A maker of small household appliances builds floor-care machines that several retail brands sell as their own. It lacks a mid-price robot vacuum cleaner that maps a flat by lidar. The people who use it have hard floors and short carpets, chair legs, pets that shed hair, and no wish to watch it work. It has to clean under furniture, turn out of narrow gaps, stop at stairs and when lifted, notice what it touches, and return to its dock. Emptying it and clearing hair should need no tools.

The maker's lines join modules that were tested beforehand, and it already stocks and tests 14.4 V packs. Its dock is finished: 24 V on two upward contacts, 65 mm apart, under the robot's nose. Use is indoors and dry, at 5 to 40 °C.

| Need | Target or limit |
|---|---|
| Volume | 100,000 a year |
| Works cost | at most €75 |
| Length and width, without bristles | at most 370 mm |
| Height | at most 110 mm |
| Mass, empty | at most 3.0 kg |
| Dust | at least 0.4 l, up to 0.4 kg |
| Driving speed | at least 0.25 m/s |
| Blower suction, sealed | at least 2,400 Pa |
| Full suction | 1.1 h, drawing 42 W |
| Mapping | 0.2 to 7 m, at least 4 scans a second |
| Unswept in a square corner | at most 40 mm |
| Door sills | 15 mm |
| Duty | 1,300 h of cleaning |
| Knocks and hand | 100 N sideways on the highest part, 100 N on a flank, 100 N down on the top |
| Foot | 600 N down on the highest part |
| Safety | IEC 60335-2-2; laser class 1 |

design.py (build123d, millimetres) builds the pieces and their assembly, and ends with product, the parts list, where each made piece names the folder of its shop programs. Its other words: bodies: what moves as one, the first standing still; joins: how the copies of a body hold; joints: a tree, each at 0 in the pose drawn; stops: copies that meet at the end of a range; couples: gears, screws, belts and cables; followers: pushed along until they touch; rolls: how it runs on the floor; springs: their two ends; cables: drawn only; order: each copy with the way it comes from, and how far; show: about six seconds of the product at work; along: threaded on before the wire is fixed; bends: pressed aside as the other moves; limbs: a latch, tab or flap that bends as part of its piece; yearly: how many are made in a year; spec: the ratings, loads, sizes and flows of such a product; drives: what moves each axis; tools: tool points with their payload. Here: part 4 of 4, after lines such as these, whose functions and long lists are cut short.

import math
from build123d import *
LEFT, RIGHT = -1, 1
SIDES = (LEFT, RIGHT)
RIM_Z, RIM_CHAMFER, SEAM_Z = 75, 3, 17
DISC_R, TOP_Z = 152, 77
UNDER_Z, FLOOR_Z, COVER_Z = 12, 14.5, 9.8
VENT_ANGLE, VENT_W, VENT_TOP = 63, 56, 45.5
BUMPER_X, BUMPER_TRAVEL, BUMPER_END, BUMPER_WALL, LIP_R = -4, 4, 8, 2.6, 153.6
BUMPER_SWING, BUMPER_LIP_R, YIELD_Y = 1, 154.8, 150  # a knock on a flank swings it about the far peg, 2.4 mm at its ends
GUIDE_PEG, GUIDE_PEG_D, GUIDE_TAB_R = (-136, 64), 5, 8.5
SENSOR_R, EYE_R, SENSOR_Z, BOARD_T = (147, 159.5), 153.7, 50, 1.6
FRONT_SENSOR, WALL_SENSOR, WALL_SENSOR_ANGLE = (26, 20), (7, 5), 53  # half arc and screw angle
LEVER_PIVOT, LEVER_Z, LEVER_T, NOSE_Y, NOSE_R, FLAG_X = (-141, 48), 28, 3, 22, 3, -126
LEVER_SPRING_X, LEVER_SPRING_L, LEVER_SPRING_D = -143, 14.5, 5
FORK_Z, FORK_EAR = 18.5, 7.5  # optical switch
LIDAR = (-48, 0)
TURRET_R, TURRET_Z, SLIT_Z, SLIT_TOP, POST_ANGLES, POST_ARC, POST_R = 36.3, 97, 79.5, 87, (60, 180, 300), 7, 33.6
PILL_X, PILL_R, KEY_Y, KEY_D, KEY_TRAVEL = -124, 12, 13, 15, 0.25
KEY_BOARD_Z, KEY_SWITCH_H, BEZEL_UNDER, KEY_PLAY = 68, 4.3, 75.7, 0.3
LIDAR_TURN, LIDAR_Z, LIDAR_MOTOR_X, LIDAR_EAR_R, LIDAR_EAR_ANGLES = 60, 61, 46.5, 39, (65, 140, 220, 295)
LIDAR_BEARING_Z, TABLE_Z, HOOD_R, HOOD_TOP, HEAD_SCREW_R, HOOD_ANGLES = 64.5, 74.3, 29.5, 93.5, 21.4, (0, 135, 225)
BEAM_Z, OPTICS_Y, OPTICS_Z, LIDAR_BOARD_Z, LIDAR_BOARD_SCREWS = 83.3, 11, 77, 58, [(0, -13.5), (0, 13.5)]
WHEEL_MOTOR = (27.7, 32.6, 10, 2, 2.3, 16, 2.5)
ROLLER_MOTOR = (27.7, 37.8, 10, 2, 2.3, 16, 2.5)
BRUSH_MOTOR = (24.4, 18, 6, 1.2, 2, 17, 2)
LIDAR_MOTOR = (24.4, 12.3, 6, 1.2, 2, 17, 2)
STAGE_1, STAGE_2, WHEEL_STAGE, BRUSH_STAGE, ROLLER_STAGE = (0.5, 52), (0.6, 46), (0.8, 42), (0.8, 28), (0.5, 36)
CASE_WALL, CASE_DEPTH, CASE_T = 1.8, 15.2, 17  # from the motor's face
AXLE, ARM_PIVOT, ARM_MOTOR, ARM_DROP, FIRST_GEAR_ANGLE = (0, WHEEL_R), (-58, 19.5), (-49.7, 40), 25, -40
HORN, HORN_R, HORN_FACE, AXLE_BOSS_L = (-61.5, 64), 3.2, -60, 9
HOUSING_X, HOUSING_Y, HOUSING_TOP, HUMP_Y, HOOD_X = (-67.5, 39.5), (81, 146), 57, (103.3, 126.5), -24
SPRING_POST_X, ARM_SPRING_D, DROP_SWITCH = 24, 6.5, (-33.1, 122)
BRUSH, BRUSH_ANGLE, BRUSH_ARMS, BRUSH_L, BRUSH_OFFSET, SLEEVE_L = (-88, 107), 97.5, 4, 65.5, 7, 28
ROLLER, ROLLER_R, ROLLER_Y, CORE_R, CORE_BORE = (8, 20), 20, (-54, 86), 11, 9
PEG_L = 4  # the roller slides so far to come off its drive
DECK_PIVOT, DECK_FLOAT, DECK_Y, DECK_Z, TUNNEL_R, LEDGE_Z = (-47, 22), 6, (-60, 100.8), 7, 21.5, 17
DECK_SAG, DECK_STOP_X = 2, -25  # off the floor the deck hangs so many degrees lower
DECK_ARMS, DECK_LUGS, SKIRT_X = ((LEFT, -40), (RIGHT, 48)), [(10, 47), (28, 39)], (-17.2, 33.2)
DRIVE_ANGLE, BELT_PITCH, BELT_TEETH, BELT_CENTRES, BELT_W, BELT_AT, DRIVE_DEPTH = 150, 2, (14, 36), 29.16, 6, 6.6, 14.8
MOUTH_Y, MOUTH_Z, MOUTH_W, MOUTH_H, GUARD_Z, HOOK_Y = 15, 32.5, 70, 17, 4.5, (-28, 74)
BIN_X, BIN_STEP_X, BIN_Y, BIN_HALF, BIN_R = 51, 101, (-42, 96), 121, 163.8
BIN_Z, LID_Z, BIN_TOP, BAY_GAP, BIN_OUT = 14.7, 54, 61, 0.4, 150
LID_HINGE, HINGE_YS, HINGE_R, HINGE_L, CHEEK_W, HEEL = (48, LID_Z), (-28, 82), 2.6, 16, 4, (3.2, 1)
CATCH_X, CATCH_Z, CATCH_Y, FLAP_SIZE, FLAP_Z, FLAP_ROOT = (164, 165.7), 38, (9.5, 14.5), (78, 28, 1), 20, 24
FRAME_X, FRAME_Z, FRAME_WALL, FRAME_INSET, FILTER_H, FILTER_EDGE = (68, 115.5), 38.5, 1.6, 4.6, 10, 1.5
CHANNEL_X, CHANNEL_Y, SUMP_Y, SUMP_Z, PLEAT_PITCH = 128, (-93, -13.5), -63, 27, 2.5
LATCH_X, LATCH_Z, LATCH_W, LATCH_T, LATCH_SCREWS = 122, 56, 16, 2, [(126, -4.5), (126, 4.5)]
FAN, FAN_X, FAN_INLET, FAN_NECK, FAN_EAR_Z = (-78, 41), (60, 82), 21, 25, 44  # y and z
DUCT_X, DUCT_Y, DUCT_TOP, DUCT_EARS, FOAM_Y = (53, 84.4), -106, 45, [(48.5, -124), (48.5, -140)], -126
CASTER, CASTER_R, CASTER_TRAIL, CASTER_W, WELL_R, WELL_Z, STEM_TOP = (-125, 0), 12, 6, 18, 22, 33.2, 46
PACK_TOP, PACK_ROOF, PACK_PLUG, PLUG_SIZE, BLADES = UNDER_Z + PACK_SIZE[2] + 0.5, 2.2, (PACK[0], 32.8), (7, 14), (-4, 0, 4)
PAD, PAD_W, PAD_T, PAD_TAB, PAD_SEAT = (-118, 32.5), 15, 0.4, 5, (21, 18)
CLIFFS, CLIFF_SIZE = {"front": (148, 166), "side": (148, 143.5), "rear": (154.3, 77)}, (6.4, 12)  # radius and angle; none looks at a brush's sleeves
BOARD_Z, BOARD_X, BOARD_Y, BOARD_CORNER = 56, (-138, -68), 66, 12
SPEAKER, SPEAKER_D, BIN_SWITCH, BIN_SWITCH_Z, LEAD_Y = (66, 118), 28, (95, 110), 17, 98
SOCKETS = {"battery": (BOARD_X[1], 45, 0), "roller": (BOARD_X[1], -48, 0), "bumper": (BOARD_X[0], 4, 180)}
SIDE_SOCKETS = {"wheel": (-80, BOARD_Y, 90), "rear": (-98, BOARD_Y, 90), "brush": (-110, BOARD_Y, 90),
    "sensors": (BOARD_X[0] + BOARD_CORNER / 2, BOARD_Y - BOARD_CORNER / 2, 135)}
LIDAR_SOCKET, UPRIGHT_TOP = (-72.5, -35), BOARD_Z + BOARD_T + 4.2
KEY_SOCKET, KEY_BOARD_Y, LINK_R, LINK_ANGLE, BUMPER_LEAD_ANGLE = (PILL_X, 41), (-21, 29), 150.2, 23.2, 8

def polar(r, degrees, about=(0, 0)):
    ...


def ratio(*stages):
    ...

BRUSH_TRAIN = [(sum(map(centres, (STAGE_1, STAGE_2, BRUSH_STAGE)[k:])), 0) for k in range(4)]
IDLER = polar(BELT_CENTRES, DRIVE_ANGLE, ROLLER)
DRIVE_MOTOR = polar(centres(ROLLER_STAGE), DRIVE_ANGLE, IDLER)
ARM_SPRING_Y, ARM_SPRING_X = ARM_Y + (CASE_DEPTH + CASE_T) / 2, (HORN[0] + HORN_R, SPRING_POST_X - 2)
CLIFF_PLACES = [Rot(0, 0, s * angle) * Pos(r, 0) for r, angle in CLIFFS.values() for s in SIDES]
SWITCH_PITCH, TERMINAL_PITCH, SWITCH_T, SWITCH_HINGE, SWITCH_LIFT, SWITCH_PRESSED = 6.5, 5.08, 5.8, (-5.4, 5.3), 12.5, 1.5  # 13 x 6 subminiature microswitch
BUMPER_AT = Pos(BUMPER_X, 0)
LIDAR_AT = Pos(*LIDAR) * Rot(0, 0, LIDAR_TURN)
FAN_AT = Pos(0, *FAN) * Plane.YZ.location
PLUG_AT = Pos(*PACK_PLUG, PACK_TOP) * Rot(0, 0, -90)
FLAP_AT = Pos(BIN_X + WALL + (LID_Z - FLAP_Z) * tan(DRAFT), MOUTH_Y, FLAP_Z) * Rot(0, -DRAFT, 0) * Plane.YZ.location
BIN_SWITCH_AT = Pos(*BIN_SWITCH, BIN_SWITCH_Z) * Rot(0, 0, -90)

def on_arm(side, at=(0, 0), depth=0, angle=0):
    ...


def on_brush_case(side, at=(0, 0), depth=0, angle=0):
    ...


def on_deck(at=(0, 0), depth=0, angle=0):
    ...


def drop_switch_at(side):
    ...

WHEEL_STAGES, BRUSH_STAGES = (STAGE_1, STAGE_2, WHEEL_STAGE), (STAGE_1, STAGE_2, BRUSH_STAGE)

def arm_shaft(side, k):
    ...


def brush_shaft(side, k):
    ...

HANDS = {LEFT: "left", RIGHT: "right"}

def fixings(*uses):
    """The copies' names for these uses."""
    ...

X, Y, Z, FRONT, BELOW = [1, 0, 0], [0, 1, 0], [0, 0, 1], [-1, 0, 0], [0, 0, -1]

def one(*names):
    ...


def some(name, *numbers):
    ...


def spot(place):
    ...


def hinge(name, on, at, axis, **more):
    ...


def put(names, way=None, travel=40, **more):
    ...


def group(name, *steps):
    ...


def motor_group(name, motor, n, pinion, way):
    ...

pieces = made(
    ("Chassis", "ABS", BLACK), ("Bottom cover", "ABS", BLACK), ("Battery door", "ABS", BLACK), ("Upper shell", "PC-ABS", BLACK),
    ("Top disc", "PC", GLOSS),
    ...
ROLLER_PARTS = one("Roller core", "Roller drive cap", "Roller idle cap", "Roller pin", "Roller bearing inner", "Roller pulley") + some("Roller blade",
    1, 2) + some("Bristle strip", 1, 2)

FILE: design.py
bodies = {
    "frame": ["Chassis-1"],
    "bumper": one("Bumper", "Window band", "Bumper strip", "Bumper board") + some("Wall sensor board", 1, 2) + fixings("strip", "sensor boards"),
    "caster": one("Caster fork", "Caster stem", "Caster ring", "Caster axle"), "caster roller": ["Caster roller-1"],
    "deck": one("Brush deck", "Drive case", "Drive cover", "Roller motor", "Roller belt", "Pulley bush", "Pulley pin", "Felt washer",
        "Roller end block", "Roller bearing outer", "Roller guard", "Scraper")
    + fixings("drive case", "drive cover", "roller motor", "idler pin"),
    "roller": ROLLER_PARTS, "belt idler": ["Belt idler-1"], "roller rotor": ["Roller motor shaft-1", "Pinion-3"],
    "lidar": one("Lidar turntable", "Lidar bearing outer", "Range finder", "Lidar hood", "Lidar pickup coil") + fixings("hood", "range finder"),
    "lidar rotor": one("Lidar motor shaft", "Lidar pulley"), "fan": ["Fan impeller-1"],
    "bin": one("Bin", "Inlet flap", "Filter frame", "Filter", "Filter edge") + some("Lid pin", 1, 2),
    "bin lid": one("Bin lid", "Lid seal", "Frame seal", "Bin latch") + fixings("latch"), "bin switch": ["Microswitch lever-3"],
}
LID_OPEN, CATCH_LIFT, FLAP_OPEN = round(180 - math.degrees(math.acos((BIN_X - LID_HINGE[0] - HEEL[1]) / HEEL[0]))), 4, 60
joints = [
    # As it swings about one peg, the bumper's middle goes back 1.2 mm; only the lever on the struck side trips
    {"name": "bumper", "type": "turn-slide", "on": "frame", "moves": "bumper", "at": [GUIDE_PEG[0], 0, UNDER_Z], "axis": X, "about": Z,
        "range": {"slide": [0, BUMPER_TRAVEL], "turn": [-BUMPER_SWING, BUMPER_SWING]}, "after": {"bumper.slide": 1.2}},
    hinge("caster", "frame", (*CASTER, WELL_Z), Z), hinge("caster roller", "caster", (CASTER[0] + CASTER_TRAIL, 0, CASTER_R), Y),
    hinge("deck", "frame", (DECK_PIVOT[0], 0, DECK_PIVOT[1]), [0, -1, 0], range=[-DECK_SAG, DECK_FLOAT], holds_by="load", lifted=True),  # it rides on the floor
    hinge("roller", "deck", on_deck(ROLLER), [0, -1, 0]), hinge("belt idler", "deck", on_deck(IDLER), [0, -1, 0]),
    hinge("roller rotor", "deck", on_deck(DRIVE_MOTOR), [0, -1, 0]),
    hinge("lidar", "frame", (*LIDAR, LIDAR_BEARING_Z), Z), hinge("lidar rotor", "frame", LIDAR_AT * Pos(LIDAR_MOTOR_X, 0, LIDAR_Z), Z),
    hinge("fan", "frame", (FAN_X[0], *FAN), FRONT),
    {"name": "bin", "type": "slide", "on": "frame", "moves": "bin", "at": [BIN_STEP_X, 0, BIN_Z], "axis": X, "range": [0, BIN_OUT], "comes_out": True,
        "after": {"bin latch": 4.5}},
    hinge("bin lid", "bin", (LID_HINGE[0], 0, LID_HINGE[1]), [0, -1, 0], range=[0, LID_OPEN], holds_by="hand", after={"bin": BIN_OUT, "lid catch": CATCH_LIFT}),
    hinge("bin switch", "frame", BIN_SWITCH_AT * Pos(*SWITCH_HINGE, SWITCH_T / 2), BELOW, range=[SWITCH_PRESSED - SWITCH_LIFT, 0.5]),
]
couples = [
    {"follows": "belt idler", "drive": "roller", "between": one("Belt idler", "Roller pulley"), "belt": "Roller belt-1"},
    {"follows": "roller rotor", "drive": "belt idler", "ratio": -ratio(ROLLER_STAGE), "between": ["Pinion-3", "Belt idler-1"]},
    {"follows": "lidar rotor", "drive": "lidar", "between": one("Lidar pulley", "Lidar turntable"), "belt": "Lidar belt-1"},
]
stops = [{"joint": "bumper.slide", "at": at, "between": one("Bumper strip", "Chassis")} for at in (0, BUMPER_TRAVEL)] + [
    {"joint": "deck", "at": -DECK_SAG, "between": one("Brush deck", "Chassis")},
    {"joint": "deck", "at": DECK_FLOAT, "between": one("Brush deck", "Upper shell")},
    {"joint": "bin", "at": 0, "between": one("Bin", "Chassis")}]
stops += [{"joint": "bin lid", "at": at, "between": one("Bin lid", "Bin")} for at in (0, LID_OPEN)]
followers = [{"joint": "bin switch", "between": ["Microswitch lever-3", "Bin-1"], "toward": -1}]
drives = [
    {"joint": "lidar", "by": one("Lidar motor", "Lidar motor shaft"), "rated": 0.003, "peak": 0.012, "speed": 1800},
    {"joint": "roller", "by": one("Roller motor", "Roller motor shaft"), "rated": 0.055, "peak": 0.15, "speed": 6000},
    {"joint": "fan", "by": one("Fan", "Fan impeller"), "rated": 0.006, "peak": 0.012, "speed": 168000},
]
joins = [[f"{a}-1", f"{b}-1", how] for a, b, how in (
    ("Top disc", "Upper shell", "glue"), ("Window band", "Bumper", "glue"), ("Speaker", "Chassis", "glue"), ("Caster stem", "Caster fork", "press"),
    ("Caster axle", "Caster fork", "press"),
    ("Pulley bush", "Drive case", "press"), ("Pulley pin", "Drive cover", "press"), ("Roller drive cap", "Roller core", "glue"),
    ("Roller idle cap", "Roller core", "glue"),
    ("Roller pin", "Roller idle cap", "press"), ("Roller bearing inner", "Roller pin", "press"),
    ("Roller bearing outer", "Roller end block", "press"), ("Felt washer", "Roller end block", "glue"),
    ("Roller guard", "Brush deck", "snap"), ("Scraper", "Roller guard", "glue"), ("Suction boot", "Chassis", "glue"), ("Fan gasket", "Fan", "press"),
    ("Filter edge", "Filter frame", "press"), ("Filter frame", "Bin", "glue"), ("Inlet flap", "Bin", "glue"), ("Frame seal", "Bin lid", "glue"),
    ("Angle sensor", "Lidar driver", "solder"),
    ("Mouth seal", "Chassis", "glue"), ("Fan seal", "Chassis", "glue"), ("Lid seal", "Bin lid", "glue"), ("Battery socket", "Chassis", "snap"),
    ("Lidar bearing inner", "Lidar base", "glue"), ("Lidar bearing outer", "Lidar turntable", "glue"), ("Lidar pulley", "Lidar motor shaft", "press"),
    ("Lidar power coil", "Lidar base", "glue"), ("Lidar pickup coil", "Lidar turntable", "glue"))]
joins += [["Pinion-3", "Roller motor shaft-1", "press"], [*fixings("idler pin"), "Drive case-1", "press"]]
CLIFF_SENSORS = some("Cliff sensor", *range(1, len(CLIFF_PLACES) + 1))
joins += [[sensor, "Chassis-1", "snap"] for sensor in CLIFF_SENSORS] + [[pin, "Bin-1", "press"] for pin in some("Lid pin", 1, 2)]
bends, springs, bench, brushes = [one("Suction boot", "Brush deck")], [], [], []

for n, (s, hand) in enumerate(HANDS.items(), 1):
    out, inward = [0, s, 0], [0, -s, 0]
    arm, cover, housing, hub, lever = one(*(f"{hand.title()} {name}" for name in ("arm", "arm cover", "wheel housing", "brush hub", "bumper lever")))
    bushes, tufts = some("Axle bush", 2 * n - 1, 2 * n), some("Bristle tuft", *range(BRUSH_ARMS * (n - 1) + 1, BRUSH_ARMS * n + 1))
    key = "power key" if s == LEFT else "dock key"
    bodies |= {
        f"{hand} arm": [arm, cover, f"Wheel motor-{n}", *bushes] + fixings(f"{hand} arm cover", f"{hand} wheel motor", f"{hand} arm pins"),
        f"{hand} wheel": [f"{name}-{n}" for name in ("Wheel", "Tyre", "Axle", "Axle gear", "Wheel retainer")],
        f"{hand} brush": [hub, f"Brush gear-{n}", *tufts],
        f"{hand} drop switch": [f"Microswitch lever-{n}"], f"{hand} lever": [lever], key: [f"Key-{n}", f"Key switch plunger-{n}"],
    }
    joints += [
        hinge(f"{hand} arm", "frame", on_arm(s, ARM_PIVOT), Y, range=[0, ARM_DROP], lifted=True),
        hinge(f"{hand} wheel", f"{hand} arm", on_arm(s, AXLE), [0, -1, 0]),
        hinge(f"{hand} brush", "frame", on_brush_case(s, depth=CASE_T), [0, 0, s]),
        hinge(f"{hand} drop switch", "frame", drop_switch_at(s) * Pos(*SWITCH_HINGE, SWITCH_T / 2), [0, 0, -s], range=[0, 10.5]),
        hinge(f"{hand} lever", "frame", (LEVER_PIVOT[0], s * LEVER_PIVOT[1], LEVER_Z), [0, 0, s], range=[0, 9]),
        {"name": key, "type": "slide", "on": "frame", "moves": key, "at": [PILL_X, s * KEY_Y, TOP_Z], "axis": BELOW, "range": [0, KEY_TRAVEL],
            "holds_by": [f"Key switch plunger-{n}", f"Key switch-{n}"]},
    ]
    # the two gear trains, each from its output back to the motor
    for what, on, shaft, stages, axis, m, gear, pinion in (("wheel", f"{hand} arm", arm_shaft, WHEEL_STAGES, [0, -1, 0], n, "Axle gear", "Pinion"),
        ("brush", "frame", brush_shaft, BRUSH_STAGES, [0, 0, s], n + 2, "Brush gear", "Brush pinion")):
        names = [f"{hand} {what}{part}" for part in (" rotor", " first gear", " second gear", "")]
        gears, motor = [f"{pinion}-{n}", f"First gear-{m}", f"Second gear-{m}", f"{gear}-{n}"], f"{what.title()} motor"
        bodies |= {names[0]: [gears[0], f"{motor} shaft-{n}"], names[1]: [gears[1]], names[2]: [gears[2]]}
        joints += [hinge(names[k], on, shaft(s, k), axis) for k in (2, 1, 0)]
        couples += [{"follows": names[k], "drive": names[k + 1], "ratio": -ratio(stages[k]), "between": gears[k:k + 2]} for k in (2, 1, 0)]
        joins.append([gears[0], f"{motor} shaft-{n}", "press"])
        drives.append({"joint": names[3], "by": [f"{motor}-{n}", f"{motor} shaft-{n}"],
            **({"rated": 0.2, "peak": 0.8, "speed": 505} if what == "wheel" else {"rated": 0.035, "peak": 0.15, "speed": 900})})
    stops += [{"joint": f"{hand} arm", "at": at, "between": [arm, housing]} for at in (0, ARM_DROP)]
    stops += [{"joint": key, "at": at, "between": [f"Key switch plunger-{n}", f"Key switch-{n}"]} for at in (0, KEY_TRAVEL)]
    followers += [{"joint": f"{hand} lever", "between": [lever, "Bumper-1"], "toward": -1},
        {"joint": f"{hand} drop switch", "between": [f"Microswitch lever-{n}", arm], "toward": -1}]
    springs += [
        {"copy": f"Suspension spring-{n}", "from": [f"{hand} arm", [ARM_SPRING_X[0], s * ARM_SPRING_Y, HORN[1]]],
            "to": ["frame", [ARM_SPRING_X[1], s * ARM_SPRING_Y, HORN[1]]]},
        {"copy": f"Bumper spring-{n}", "from": ["frame", [LEVER_SPRING_X, s * NOSE_Y, LEVER_Z + LEVER_T / 2]],
            "to": [f"{hand} lever", [LEVER_SPRING_X - LEVER_SPRING_L, s * NOSE_Y, LEVER_Z + LEVER_T / 2]]},
    ]
    joins += [[piece, arm, "press"] for piece in bushes + fixings(f"{hand} arm pins")] + [[pin, f"Side gearbox case-{n}", "press"]
        for pin in fixings(f"{hand} case pins")]
    joins += [[hub, tuft, "overmould"] for tuft in tufts]
    joins.append([hub, f"Brush gear-{n}", "snap"])
    bends += [[tuft, f"{name}-{n}"] for tuft in tufts for name in ("Tyre", "Wheel")]
    joins += [[f"Axle gear-{n}", f"Axle-{n}", "press"], [f"Wheel-{n}", f"Axle-{n}", "press"], [f"Tyre-{n}", f"Wheel-{n}", "press"],
        [f"Pivot pin-{n}", housing, "press"], [f"Wheel retainer-{n}", f"Axle-{n}", "press"],
              [f"Vent panel-{n}", "Upper shell-1", "weld"], [f"Key switch-{n}", "Key board-1", "solder"]]
    joins.append([f"Charging pad-{n}", "Chassis-1", "stake"])  # its tabs are bent over
    bench += [
        group(f"{hand} wheel module",
              put(housing),
              group(f"{hand} gearbox",
                    put(arm), put(bushes[0], inward, 10), put([bushes[1], *fixings(f"{hand} arm pins")], out, 25),
                    motor_group(f"{hand} wheel motor", "Wheel motor", n, f"Pinion-{n}", out), put(f"@{hand} wheel motor", inward, 50),
                    put(fixings(f"{hand} wheel motor"), out, 25),
                    put(f"First gear-{n}", out, 20), put(f"Second gear-{n}", out, 20), put(f"Axle gear-{n}", out, 20), put(f"Axle-{n}", out),
                    put(cover, out, 15), put(fixings(f"{hand} arm cover"), out, 15),
                    group(f"{hand} tyred wheel", put(f"Wheel-{n}"), put(f"Tyre-{n}", out, 20)), put(f"@{hand} tyred wheel", inward, 50),
                        put(f"Wheel retainer-{n}", inward, 10)),
              put(f"@{hand} gearbox", BELOW, 70), put(f"Pivot pin-{n}", out, 70), put([f"Microswitch-{n}", f"Microswitch lever-{n}"], Z, 20),
              put(fixings(f"{hand} drop switch"), Z, 20), put(f"Suspension spring-{n}", Z, 20)),
        group(f"{hand} side gearbox",
              put(f"Side gearbox case-{n}"), put(fixings(f"{hand} case pins"), BELOW, 20),
              put([f"Brush motor-{n}", f"Brush motor shaft-{n}"], Z, 15), put(fixings(f"{hand} brush motor"), BELOW, 20),
              put(f"Brush pinion-{n}", BELOW, 20),
              put(f"First gear-{n + 2}", BELOW, 20), put(f"Second gear-{n + 2}", BELOW, 20), put(f"Brush gear-{n}", BELOW, 20),
                  put(f"Side gearbox plate-{n}", BELOW, 20), put(fixings(f"{hand} gearbox plate"), BELOW, 20)),
    ]
    brushes += [group(f"{hand} side brush", put(tufts), put(hub, Z, 10)), put(f"@{hand} side brush", BELOW, 20)]

BELT_SIDE = [0, -1, 0]
order = [
    put("Chassis-1"), put(some("Charging pad", 1, 2), BELOW, 10), put(CLIFF_SENSORS + ["Speaker-1"], Z, 60),
    put(["Microswitch-3", "Microswitch lever-3"], Z, 60),
    put(fixings("bin switch"), Z, 60), put("Battery socket-1", BELOW, 50),
    put(some("Optical switch", 1, 2), Z, 50), put(fixings("optical switches"), Z, 50), put(one("Left bumper lever", "Right bumper lever"), Z),
    put(some("Lever washer", 1, 2), Z), put(fixings("levers"), Z), put(some("Bumper spring", 1, 2), Z),
    *bench, put("@left side gearbox", Z, 60), put("@right side gearbox", Z, 60), put(fixings("side gearboxes"), BELOW, 20),
    put("@left wheel module", Z, 70), put("@right wheel module", Z, 70), put(fixings("housings"), Z, 60),
    group("brush deck",
          put("Brush deck-1"),
          group("roller drive",
                put("Drive case-1"), put(["Pulley bush-1", *fixings("idler pin")], BELT_SIDE, 20),
                motor_group("roller motor", "Roller motor", 1, "Pinion-3", BELT_SIDE), put("@roller motor", Y, 15),
                    put(fixings("roller motor"), BELT_SIDE, 20)),
          put("@roller drive", BELT_SIDE, 50), put(fixings("drive case"), BELT_SIDE, 25), put("Belt idler-1", BELT_SIDE, 20),
          put("Roller belt-1", BELT_SIDE, 20), put("Roller pulley-1", BELT_SIDE, 30),
          group("drive cover", put("Drive cover-1"), put("Pulley pin-1", Y, 15)), put("@drive cover", BELT_SIDE, 15),
              put(fixings("drive cover"), BELT_SIDE, 15), put("Suction boot-1", X, 15)),
    put("@brush deck", Z, 75), put(some("Trunnion cap", 1, 2), path=[[0, 0, 3], [-3, 0, 0], [0, 0, 50]]), put(fixings("trunnions"), Z, 55),
    group("blower", put(one("Fan", "Fan impeller")), put(some("Fan mount", 1, 2), Z, 30), put("Fan gasket-1", X, 15)),
    put("@blower", Z, 60), put(some("Fan washer", 1, 2), Z),
    put(fixings("fan"), Z),
    put(one("Mouth seal", "Fan seal"), X, 125),
    group("exhaust", put("Exhaust duct-1"), put("Exhaust foam-1", BELOW)), put("@exhaust", Z, 60), put(fixings("duct"), Z, 60),
    put("Counterweight-1", Z, 30), put(fixings("weight"), Z, 30), put("Main board-1", Z, 20), put(fixings("main board"), Z, 25),
    group("top",
          put("Upper shell-1"), *(put(f"Vent panel-{n}", [*polar(-1, s * VENT_ANGLE), 0], 15) for n, s in enumerate(SIDES, 1)),
          put("Turret cap-1", Z, 10), put(fixings("turret"), BELOW, 70),
          group("keys", put("Key bezel-1"), put(some("Key", 1, 2), BELOW, 12)), put("@keys", Z, 30),
          group("key board", put("Key board-1"), *(put([f"Key switch-{n}", f"Key switch plunger-{n}"], Z, 10) for n in (1, 2))),
          put("@key board", BELOW, 60), put(fixings("key board"), BELOW, 60),
          group("lidar",
                put("Lidar base-1"), put(one("Lidar motor", "Lidar motor shaft"), BELOW, 15), put(fixings("lidar motor"), Z, 15),
                put(one("Lidar pulley", "Lidar power coil"), Z, 15),
                put(one("Lidar bearing inner", "Lidar bearing outer"), Z, 15),
                group("lidar driver", put("Lidar driver-1"), put("Angle sensor-1", Z, 10)), put("@lidar driver", BELOW, 20),
                put(fixings("lidar driver"), BELOW, 20),
                group("lidar head",
                      put("Lidar turntable-1"), put("Lidar pickup coil-1", BELOW, 15), put("Range finder-1", Z, 10),
                          put(fixings("range finder"), Z, 25), put("Lidar hood-1", Z, 25), put(fixings("hood"), BELOW, 20)),
                put("@lidar head", Z, 15), put("Lidar belt-1", in_place="wound")),
          put("@lidar", BELOW, 80), put(fixings("lidar"), BELOW, 60)),
    put("@top", Z, 70), put(fixings("shell"), BELOW, 65), put("Top disc-1", Z, 30),
    group("bumper", put("Bumper-1"), put("Window band-1", FRONT, 150), put(["Bumper board-1", *some("Wall sensor board", 1, 2)], BELOW),
        put(fixings("sensor boards"), BELOW, 45)),
    put("@bumper", FRONT, 180), put("Bumper strip-1", BELOW, 60), put(fixings("strip"), BELOW, 65),
    put("Bottom cover-1", BELOW, 20), put(fixings("bottom cover"), BELOW, 20),
    group("caster", put("Caster fork-1"), put("Caster stem-1", BELOW, 45), put("Caster ring-1", Z, 10), put("Caster roller-1", BELOW, 30),
        put("Caster axle-1", Y)), put("@caster", BELOW, 45),
    put("Battery-1", BELOW, 55), put("Battery door-1", BELOW, 20), put(fixings("door"), BELOW, 20),
    group("roller",
          put("Roller core-1"), put(some("Roller blade", 1, 2) + some("Bristle strip", 1, 2), Y, 150), put("Roller drive cap-1", BELT_SIDE, 15),
          put("Roller idle cap-1", Y, 15), put("Roller pin-1", Y, 20),
          group("roller end", put("Roller end block-1"), put("Felt washer-1", BELT_SIDE, 5),
              put(one("Roller bearing inner", "Roller bearing outer"), Y, 10)), put("@roller end", Y, 15)),
    put("@roller", path=[[0, PEG_L, 0], [0, 0, -45]]),
    group("guard", put("Roller guard-1"), put("Scraper-1", Z, 25)), put("@guard", BELOW, 25), *brushes,
    group("bin",
          put("Bin-1"), put("Inlet flap-1", path=[[5, 0, 0], [0, 0, 45]]), put("Filter frame-1", Z), put(one("Filter", "Filter edge"), Z, 25),
          group("lid", put("Bin lid-1"), put(one("Lid seal", "Frame seal"), BELOW, 25), put("Bin latch-1", Z, 10), put(fixings("latch"), Z, 15)),
          put("@lid", Z, 30), put("Lid pin-1", BELT_SIDE, 20), put("Lid pin-2", Y, 20)),
    put("@bin", X, 125),
]


def cleaning(seconds, roll, bumper=0, swing=0, deck=0, caster=0):
    return {"roll": roll, "bumper.slide": bumper, "bumper.turn": swing, "deck": deck, "caster": caster, "lidar": 400 * seconds,
        "left brush": 300 * seconds, "right brush": 300 * seconds, "roller": 600 * seconds, "fan": 1000 * seconds}


# Supply rails
#   VBAT 14.4 V (12 to 16.8): the pack, through a 5 A fuse; 2.9 A at full suction, 4.5 A with a drive jammed. The dock's 24 V charge it with 0.8 A
#     through a charger chip that needs no controller, trickles a flat or cut-off pack, and watches the thermistor.
#   VSYS, 0.4 A: the dock, or VBAT behind a latch, each through a diode. The power key closes the latch and the controller holds it; off, the pack gives under 0.1 mA.
#   VMOT 14.4 V: VBAT behind a high-side switch. It feeds every drive but the lidar's; the controller cuts it at the power key, a dropped wheel or a missing bin.
#   +5V, 1.5 A: step-down converter on VSYS, for the amplifier, the 3.3 V regulator and, through a switch that is off on the dock, the lidar.
#   +3V3, 0.5 A: regulator on +5V, for the controller, the radio, the gyro, the sensors and the four small boards.
# Loads and inputs: driver, lead. The signal wires of a lead are drawn as one strand
#   wheel motors, 0.4 A, limited to 0.85 A (0.8 N m): an H-bridge each, which also brakes; their Hall encoders: timer inputs; "wheel"
#   roller motor, 0.7 A, cut off at 2 A: low-side MOSFET with a shunt; "roller"
#   side brush motors, 0.1 A, 0.4 A stalled, cut off at 0.25 A: a low-side MOSFET with a shunt each; "brush"
#   fan, 1.5 A: its own driver, with PWM in and speed out; "fan"
#   lidar, 0.2 A, its angle sensor and its motor, 0.1 A: serial and pulse inputs and a low-side MOSFET; "lidar", then "lidar motor" and the two coils' leads.
#     The head has no wire to the body: its supply crosses the air gap between the coils.
#   drop switches, bin switch and optical bumper switches: inputs; "drop switch", "bin switch", "optical switch"
#   cliff, wall, obstacle and dock sensors: one pulsed infrared driver, analogue inputs; "front cliff", "side cliff", "rear cliff", "bumper", "wall"
#   power (stop) key and dock key: inputs; "keys". Speaker: class D amplifier; "speaker". Charging pads: charger; "pad"
# The leads "keys", "lidar" and "bumper" lie in loops, so that they are plugged while top and bumper stand 100 mm off. The loop of "wheel" follows the arm.
LEAD_WAYS = {  # points on each lead's way; a pair's are those of the right side
    "battery": [(-60, 45, 57), (-54, 44, 54.2), (-49.5, 37, 53.6), (-53, 27, 53.6), (-62, 22.5, 53.6), (-72, 22, 53.6)],
    "fan": [(-96, -80, 60), (-76, -97, 60), (-46, -99, 60), (-10, -97, 60), (22, -85, 57)],
    "lidar": [(-76.5, -37, 67.5), (-86, -43, 68.5), (-104, -49, 67), (-113, -56, 66), (-104, -62, 65.5), (-80, -59, 65.5), (-54, -54, 64),
        (-47.5, -46, 62), (-51, -33, 57), (-57.5, -20, 55)],
    "power coil": [],
    "pickup coil": [],
    "keys": [(-120.5, 43.5, 66.3), (-108, 52, 66), (-80, 60, 66), (-63, 54, 67), (-72, 45, 68.5), (-100, 40, 69.5), (-118, 37.5, 69.5)],
    "bumper": [(-144.5, 8, 60), (-145.5, 20, 60), (-143, 38, 59.5), (-147, 45, 58.5), (-152, 38, 58), (-155.5, 12, 58.5), (-154.5, -12, 60.5)],
    "speaker": [(-98, 82, 60), (-76.5, 100, 60), (-45.5, 100, 59), (10, 99, 59), (36, 100, 59), (46, 108, 48), (55, 117, 30)],
    "bin switch": [(-95, 81, 60), (-75, 98, 60), (-46, 98, 59), (10.5, 96, 59.5), (36, 97.5, 60), (50, 103.5, 52), (68, 106, 32), (80, 107.5, 22)],
    "roller minus": [(-52, -47, 58), (-47, -30, 52), (-44, -14, 50), (-30, -11, 49)],
    "roller plus": [(-54, -45, 57), (-48, -30.5, 46.5), (-47.5, -16, 37.5), (-39, -11, 34)],
    "lidar motor minus": [(-34, 19, 49), (-24, 27, 45)],
    "lidar motor plus": [(-40, 22, 49), (-37, 35, 45)],
    "wheel": [(-77, 77, 61.5), (-68, 86, 66.5), (-52, 88, 69.5), (-37, 88.3, 69.8), (-32, 88.3, 65)],
    "drop switch": [(-85, 80, 60), (-72, 95, 60.5), (-46.5, 96.5, 60.5), (-35, 102, 64), (-31, 113, 68)],
    "brush plus": [(-112.5, 76.5, 60.5), (-110, 79, 54), (-107.5, 71.5, 51)],
    "brush minus": [(-108, 75, 59), (-100, 79, 55), (-93, 69, 52)],
    "pad": [(-138, 68, 56), (-136, 67, 44), (-125, 52, 38), (-114, 36, 27)],
    "optical switch": [(-137, 70, 56), (-134, 69, 44), (-121, 54.5, 38.5), (-113.5, 48, 28.5)],
    "side cliff": [(-137, 72, 56), (-134, 82, 46), (-122, 87.5, 32)],
    "rear cliff": [(-135, 72, 61), (-127, 85, 62), (-100, 95, 62), (-70, 99, 62.5), (-46, 99, 62.5), (10, 100, 62), (35, 101, 61.5), (42.5, 113, 57),
        (43, 137, 46), (37, 149.5, 32)],
    "front cliff": [(-140, 70, 56.5), (-138.5, 69, 41.5), (-134, 44, 37), (-141.5, 36, 28)],
    "wall": [(-143, 67, 62.5), (-132, 83, 61), (-117, 100.5, 60.5), (-101.5, 115, 61.5)],
}


def socket(name, across=0, side=RIGHT):
    """A place in the mouth of a main board socket, and the way out of it."""
    x, y, facing = SOCKETS.get(name) or SIDE_SOCKETS[name]
    x, y = polar(across, facing + 90, (x, y))
    return (x, side * y, BOARD_Z + BOARD_T + 2.3), (*polar(1, side * facing), 0)


def terminal(place, at, way):
    """A point of a placed part, and the way out of it."""
    point = (place * Pos(*at)).position
    return tuple(point), tuple((place * Pos(*at) * Pos(*way)).position - point)


def motor_tab(place, size, side, way=BELOW):
    return terminal(place, (side * size[0] / 3, 0, -size[1] - 2), way)


def lead(name, d, colours, start, end, side=RIGHT, on=("frame", "frame"), apart=None):
    """One strand for each colour, side by side from one terminal to another. Only the far end lies on the second body; apart spreads it."""
    points = [Vector(start[0]), *(Vector(x, side * y, z) for x, y, z in LEAD_WAYS[name]), Vector(end[0])]
    turns = [(b - a).normalized() + (c - b).normalized() for a, b, c in zip(points, points[1:], points[2:])]
    ways = [way.normalized() for way in (Vector(start[1]), *turns, -Vector(end[1]))]
    beside = [ways[0].cross(Vector(Z if abs(ways[0].Z) < 0.9 else X)).normalized() * d]
    for way in ways[1:]:
        beside.append((beside[-1] - way * beside[-1].dot(way)).normalized() * d)
    if apart:
        beside[-1] = Vector(apart) * math.copysign(1, beside[-1].dot(Vector(apart)))
    colours, bodies_on = colours.split(), [on[0]] * (len(points) - 1) + [on[1]]
    return [{"d": d, "finish": f"{colour} plastic", "through": [
        [body, [round(v, 2) for v in point + step * (k - (len(colours) - 1) / 2)], [round(v, 3) for v in way]] for body, point, step,
            way in zip(bodies_on, points, beside, ways)]}
        for k, colour in enumerate(colours)]


HERE, DRIVER_Z, LINK_Z = Location(), LIDAR_BOARD_Z - BOARD_T - 1.5, SENSOR_Z + 4.2
cables = [
    *lead("battery", 1.6, "red white black", socket("battery"), terminal(PLUG_AT, (PLUG_SIZE[0] / 2, 0, 3.5), X), apart=(4, 0, 0)),  # white: the thermistor
    *lead("fan", 1.3, "red black", socket("rear", 0, LEFT), terminal(FAN_AT, (-5, 14, 45.4), BELOW)),
    *lead("lidar", 1.2, "white black", terminal(HERE, (*LIDAR_SOCKET, UPRIGHT_TOP), Z), terminal(LIDAR_AT, (-12, 0, DRIVER_Z), FRONT)),
    *lead("power coil", 0.4, "orange orange", terminal(LIDAR_AT, (0, 0, LIDAR_BOARD_Z + 1.5), Z), terminal(LIDAR_AT, (4.5, 0, LIDAR_Z + 5), FRONT)),
    *lead("pickup coil", 0.4, "orange orange", terminal(LIDAR_AT, (0, 0, OPTICS_Z), BELOW), terminal(LIDAR_AT, (4.5, 0, TABLE_Z - 4), FRONT),
        on=("lidar", "lidar")),
    *lead("keys", 0.9, "white black", terminal(HERE, (*KEY_SOCKET, UPRIGHT_TOP), Z),
        terminal(HERE, (PILL_X, KEY_BOARD_Y[1], KEY_BOARD_Z + 1.5), Y)),
    *lead("bumper", 1.1, "white black", socket("bumper"), terminal(BUMPER_AT, (*polar(LINK_R, 180 + BUMPER_LEAD_ANGLE), LINK_Z), Z),
        on=("frame", "bumper")),
    *lead("speaker", 0.9, "yellow black", socket("rear", 2), terminal(Pos(*SPEAKER, FLOOR_Z + 1), (-9, 0, 3.1), Z), apart=(0, 4, 0)),
    *lead("bin switch", 0.9, "blue black", socket("rear", -2), terminal(BIN_SWITCH_AT, (TERMINAL_PITCH / 2, -5, SWITCH_T / 2), (0, -1, 0)),
        apart=(0, TERMINAL_PITCH, 0)),
]
for s, hand, colour, pole in ((LEFT, "left", "black", "minus"), (RIGHT, "right", "red", "plus")):
    cables += [
        *lead(f"roller {pole}", 1.3, colour, socket("roller", s), motor_tab(on_deck(DRIVE_MOTOR, 0, DRIVE_ANGLE + 90), ROLLER_MOTOR, s),
            on=("frame", "deck")),
        *lead(f"lidar motor {pole}", 0.8, colour, terminal(LIDAR_AT, (12, s, DRIVER_Z), X),
              motor_tab(LIDAR_AT * Pos(LIDAR_MOTOR_X, 0, LIDAR_Z) * Rot(0, 0, 90), LIDAR_MOTOR, s, (0, 1, -0.5))),
        *lead("wheel", 1.3, "red black grey", socket("wheel", -2, s),
              terminal(on_arm(s), (ARM_MOTOR[0], -s * (ARM_MOTOR[1] + 13.3), -WHEEL_MOTOR[1] - 3.1), (0, -s, 0)), s, ("frame", f"{hand} arm"),
                  (1.4, 0, 0)),
        *lead("drop switch", 0.9, "blue black", socket("wheel", 6, s),
              terminal(HERE, (DROP_SWITCH[0] + 3.3, s * (DROP_SWITCH[1] - TERMINAL_PITCH / 2), HOUSING_TOP + 3.5), Z), s,
                  apart=(0, TERMINAL_PITCH, 0)),
        *lead("pad", 1.2, colour, socket("sensors", -0.8, s), terminal(HERE, (PAD[0] + 5.5, s * PAD[1], UNDER_Z + PAD_T), Z), s),
        *lead("optical switch", 0.8, "white black", socket("sensors", -2.6, s), terminal(HERE, (FLAG_X + 5, s * LEVER_PIVOT[1], FORK_Z + 2), X), s),
        *lead("wall", 0.9, "white black", terminal(BUMPER_AT, (*polar(LINK_R, 180 - s * LINK_ANGLE), LINK_Z), Z),
              terminal(BUMPER_AT, (*polar(LINK_R, 180 - s * WALL_SENSOR_ANGLE), LINK_Z), Z), s, ("bumper", "bumper")),
    ]
    for t, name, shade in ((1, "brush plus", "red"), (-1, "brush minus", "black")):
        cables += lead(name, 1, shade, socket("brush", t * 0.6, s), motor_tab(on_brush_case(s, BRUSH_TRAIN[0], 0, 90), BRUSH_MOTOR, s * t, Y), s)
    for (name, (r, angle)), across in zip(CLIFFS.items(), (1, -4.4, -6)):
        cables += lead(f"{name} cliff", 0.8, "white black", socket("sensors", across, s), terminal(Rot(0, 0, s * angle), (r, 0, 18), Z), s)


product = {
    "name": "Robot vacuum cleaner with lidar",
    "yearly": 100000,
    "pieces": pieces, "bodies": bodies, "joins": joins, "joints": joints, "stops": stops, "couples": couples, "followers": followers,
    "springs": springs, "drives": drives,
    "limbs": [{"name": "bin latch", "of": "Bin latch-1", "box": [[LATCH_X + 10, -10, LATCH_Z - 1], [BIN_R + 4, 10, BIN_TOP + 3]],
        "at": [LATCH_X + 10, 0, LATCH_Z + 0.9], "axis": Y, "range": [0, 4.5]},
        {"name": "lid catch", "of": "Bin lid-1", "box": [[CATCH_X[0] - 0.1, -CATCH_Y[1] - 1, CATCH_Z - 5], [CATCH_X[1] + 2, CATCH_Y[1] + 1, LID_Z - 0.5]],
            "at": [sum(CATCH_X) / 2, 0, LID_Z - 0.5], "axis": [0, -1, 0], "range": [0, CATCH_LIFT]},
        {"name": "inlet flap", "of": "Inlet flap-1", "box": [[-FLAP_SIZE[0], -1, -1], [FLAP_SIZE[0], FLAP_ROOT, 2]],
            "at": spot(FLAP_AT * Pos(0, FLAP_ROOT, FLAP_SIZE[2] / 2)), "axis": [0, -1, 0], "range": [0, FLAP_OPEN]}],
    "bends": bends,
    "rolls": {"along": FRONT, "wheels": [["left wheel", "Tyre-1"], ["right wheel", "Tyre-2"], ["caster roller", "Caster roller-1"]]},
    "tools": [{"on": "Bin-1", "at": [BIN_STEP_X + 10, 20, 35], "payload_kg": 0.4}],  # the dust, at the middle of the bin
    "cables": cables,
    "order": order,
    "show": [
        {"move": {"power key": KEY_TRAVEL}, "seconds": 0.2}, {"move": {"power key": 0, "inlet flap": FLAP_OPEN}, "seconds": 0.1},
        {"move": cleaning(1.1, 180, deck=DECK_FLOAT), "seconds": 1.1, "steady": True},
        {"move": cleaning(1.4, 230, bumper=1.2, swing=BUMPER_SWING), "seconds": 0.3, "steady": True},
        {"move": cleaning(2, 320), "seconds": 0.6, "steady": True},
        {"move": cleaning(2.3, 324, bumper=BUMPER_TRAVEL), "seconds": 0.3, "steady": True},
        {"move": cleaning(2.7, 290, caster=180), "seconds": 0.4, "steady": True},
        {"move": cleaning(4.2, 0, caster=180), "seconds": 1.5, "steady": True},
        {"move": {"bin latch": 4.5, "inlet flap": 0}, "seconds": 0.2}, {"move": {"bin": BIN_OUT}, "seconds": 0.5},
        {"move": {"lid catch": CATCH_LIFT}, "seconds": 0.1}, {"move": {"bin lid": 70}, "seconds": 0.5}, {"move": {"bin lid": 0}, "seconds": 0.4},
        {"move": {"lid catch": 0}, "seconds": 0.1}, {"move": {"bin": 0}, "seconds": 0.5}, {"move": {"bin latch": 0}, "seconds": 0.1},
    ],
    "spec": {"grams": 2700, "volts": 14.4, "watts": 42, "size": [336, 343, 97], "run_hours": 1.1,
             "loads": [{"on": "Turret cap-1", "newtons": 100, "way": X, "at": [LIDAR[0] - TURRET_R, 0, TURRET_Z - 5]},
                 {"on": "Bumper-1", "newtons": 100, "way": Y, "at": [-100, -132, 60]},
                 {"on": "Top disc-1", "newtons": 100, "way": BELOW, "at": [30, 0, TOP_Z]},
                 {"on": "Turret cap-1", "newtons": 600, "way": BELOW, "at": [LIDAR[0], TURRET_R - RIM_CHAMFER, TURRET_Z]}],
             # from the roller to the filter, and from the filter to the vent
             "flows": [{"of": "air", "in": [SKIRT_X[1], MOUTH_Y, MOUTH_Z], "out": [90, MOUTH_Y, FRAME_Z - 8], "open": {"inlet flap": FLAP_OPEN}, "bore": 12},
                 {"of": "air", "in": [CHANNEL_X - 11, SUMP_Y + 10, 50], "out": [sum(DUCT_X) / 2, FOAM_Y - 8, 30], "bore": 12}]},
}
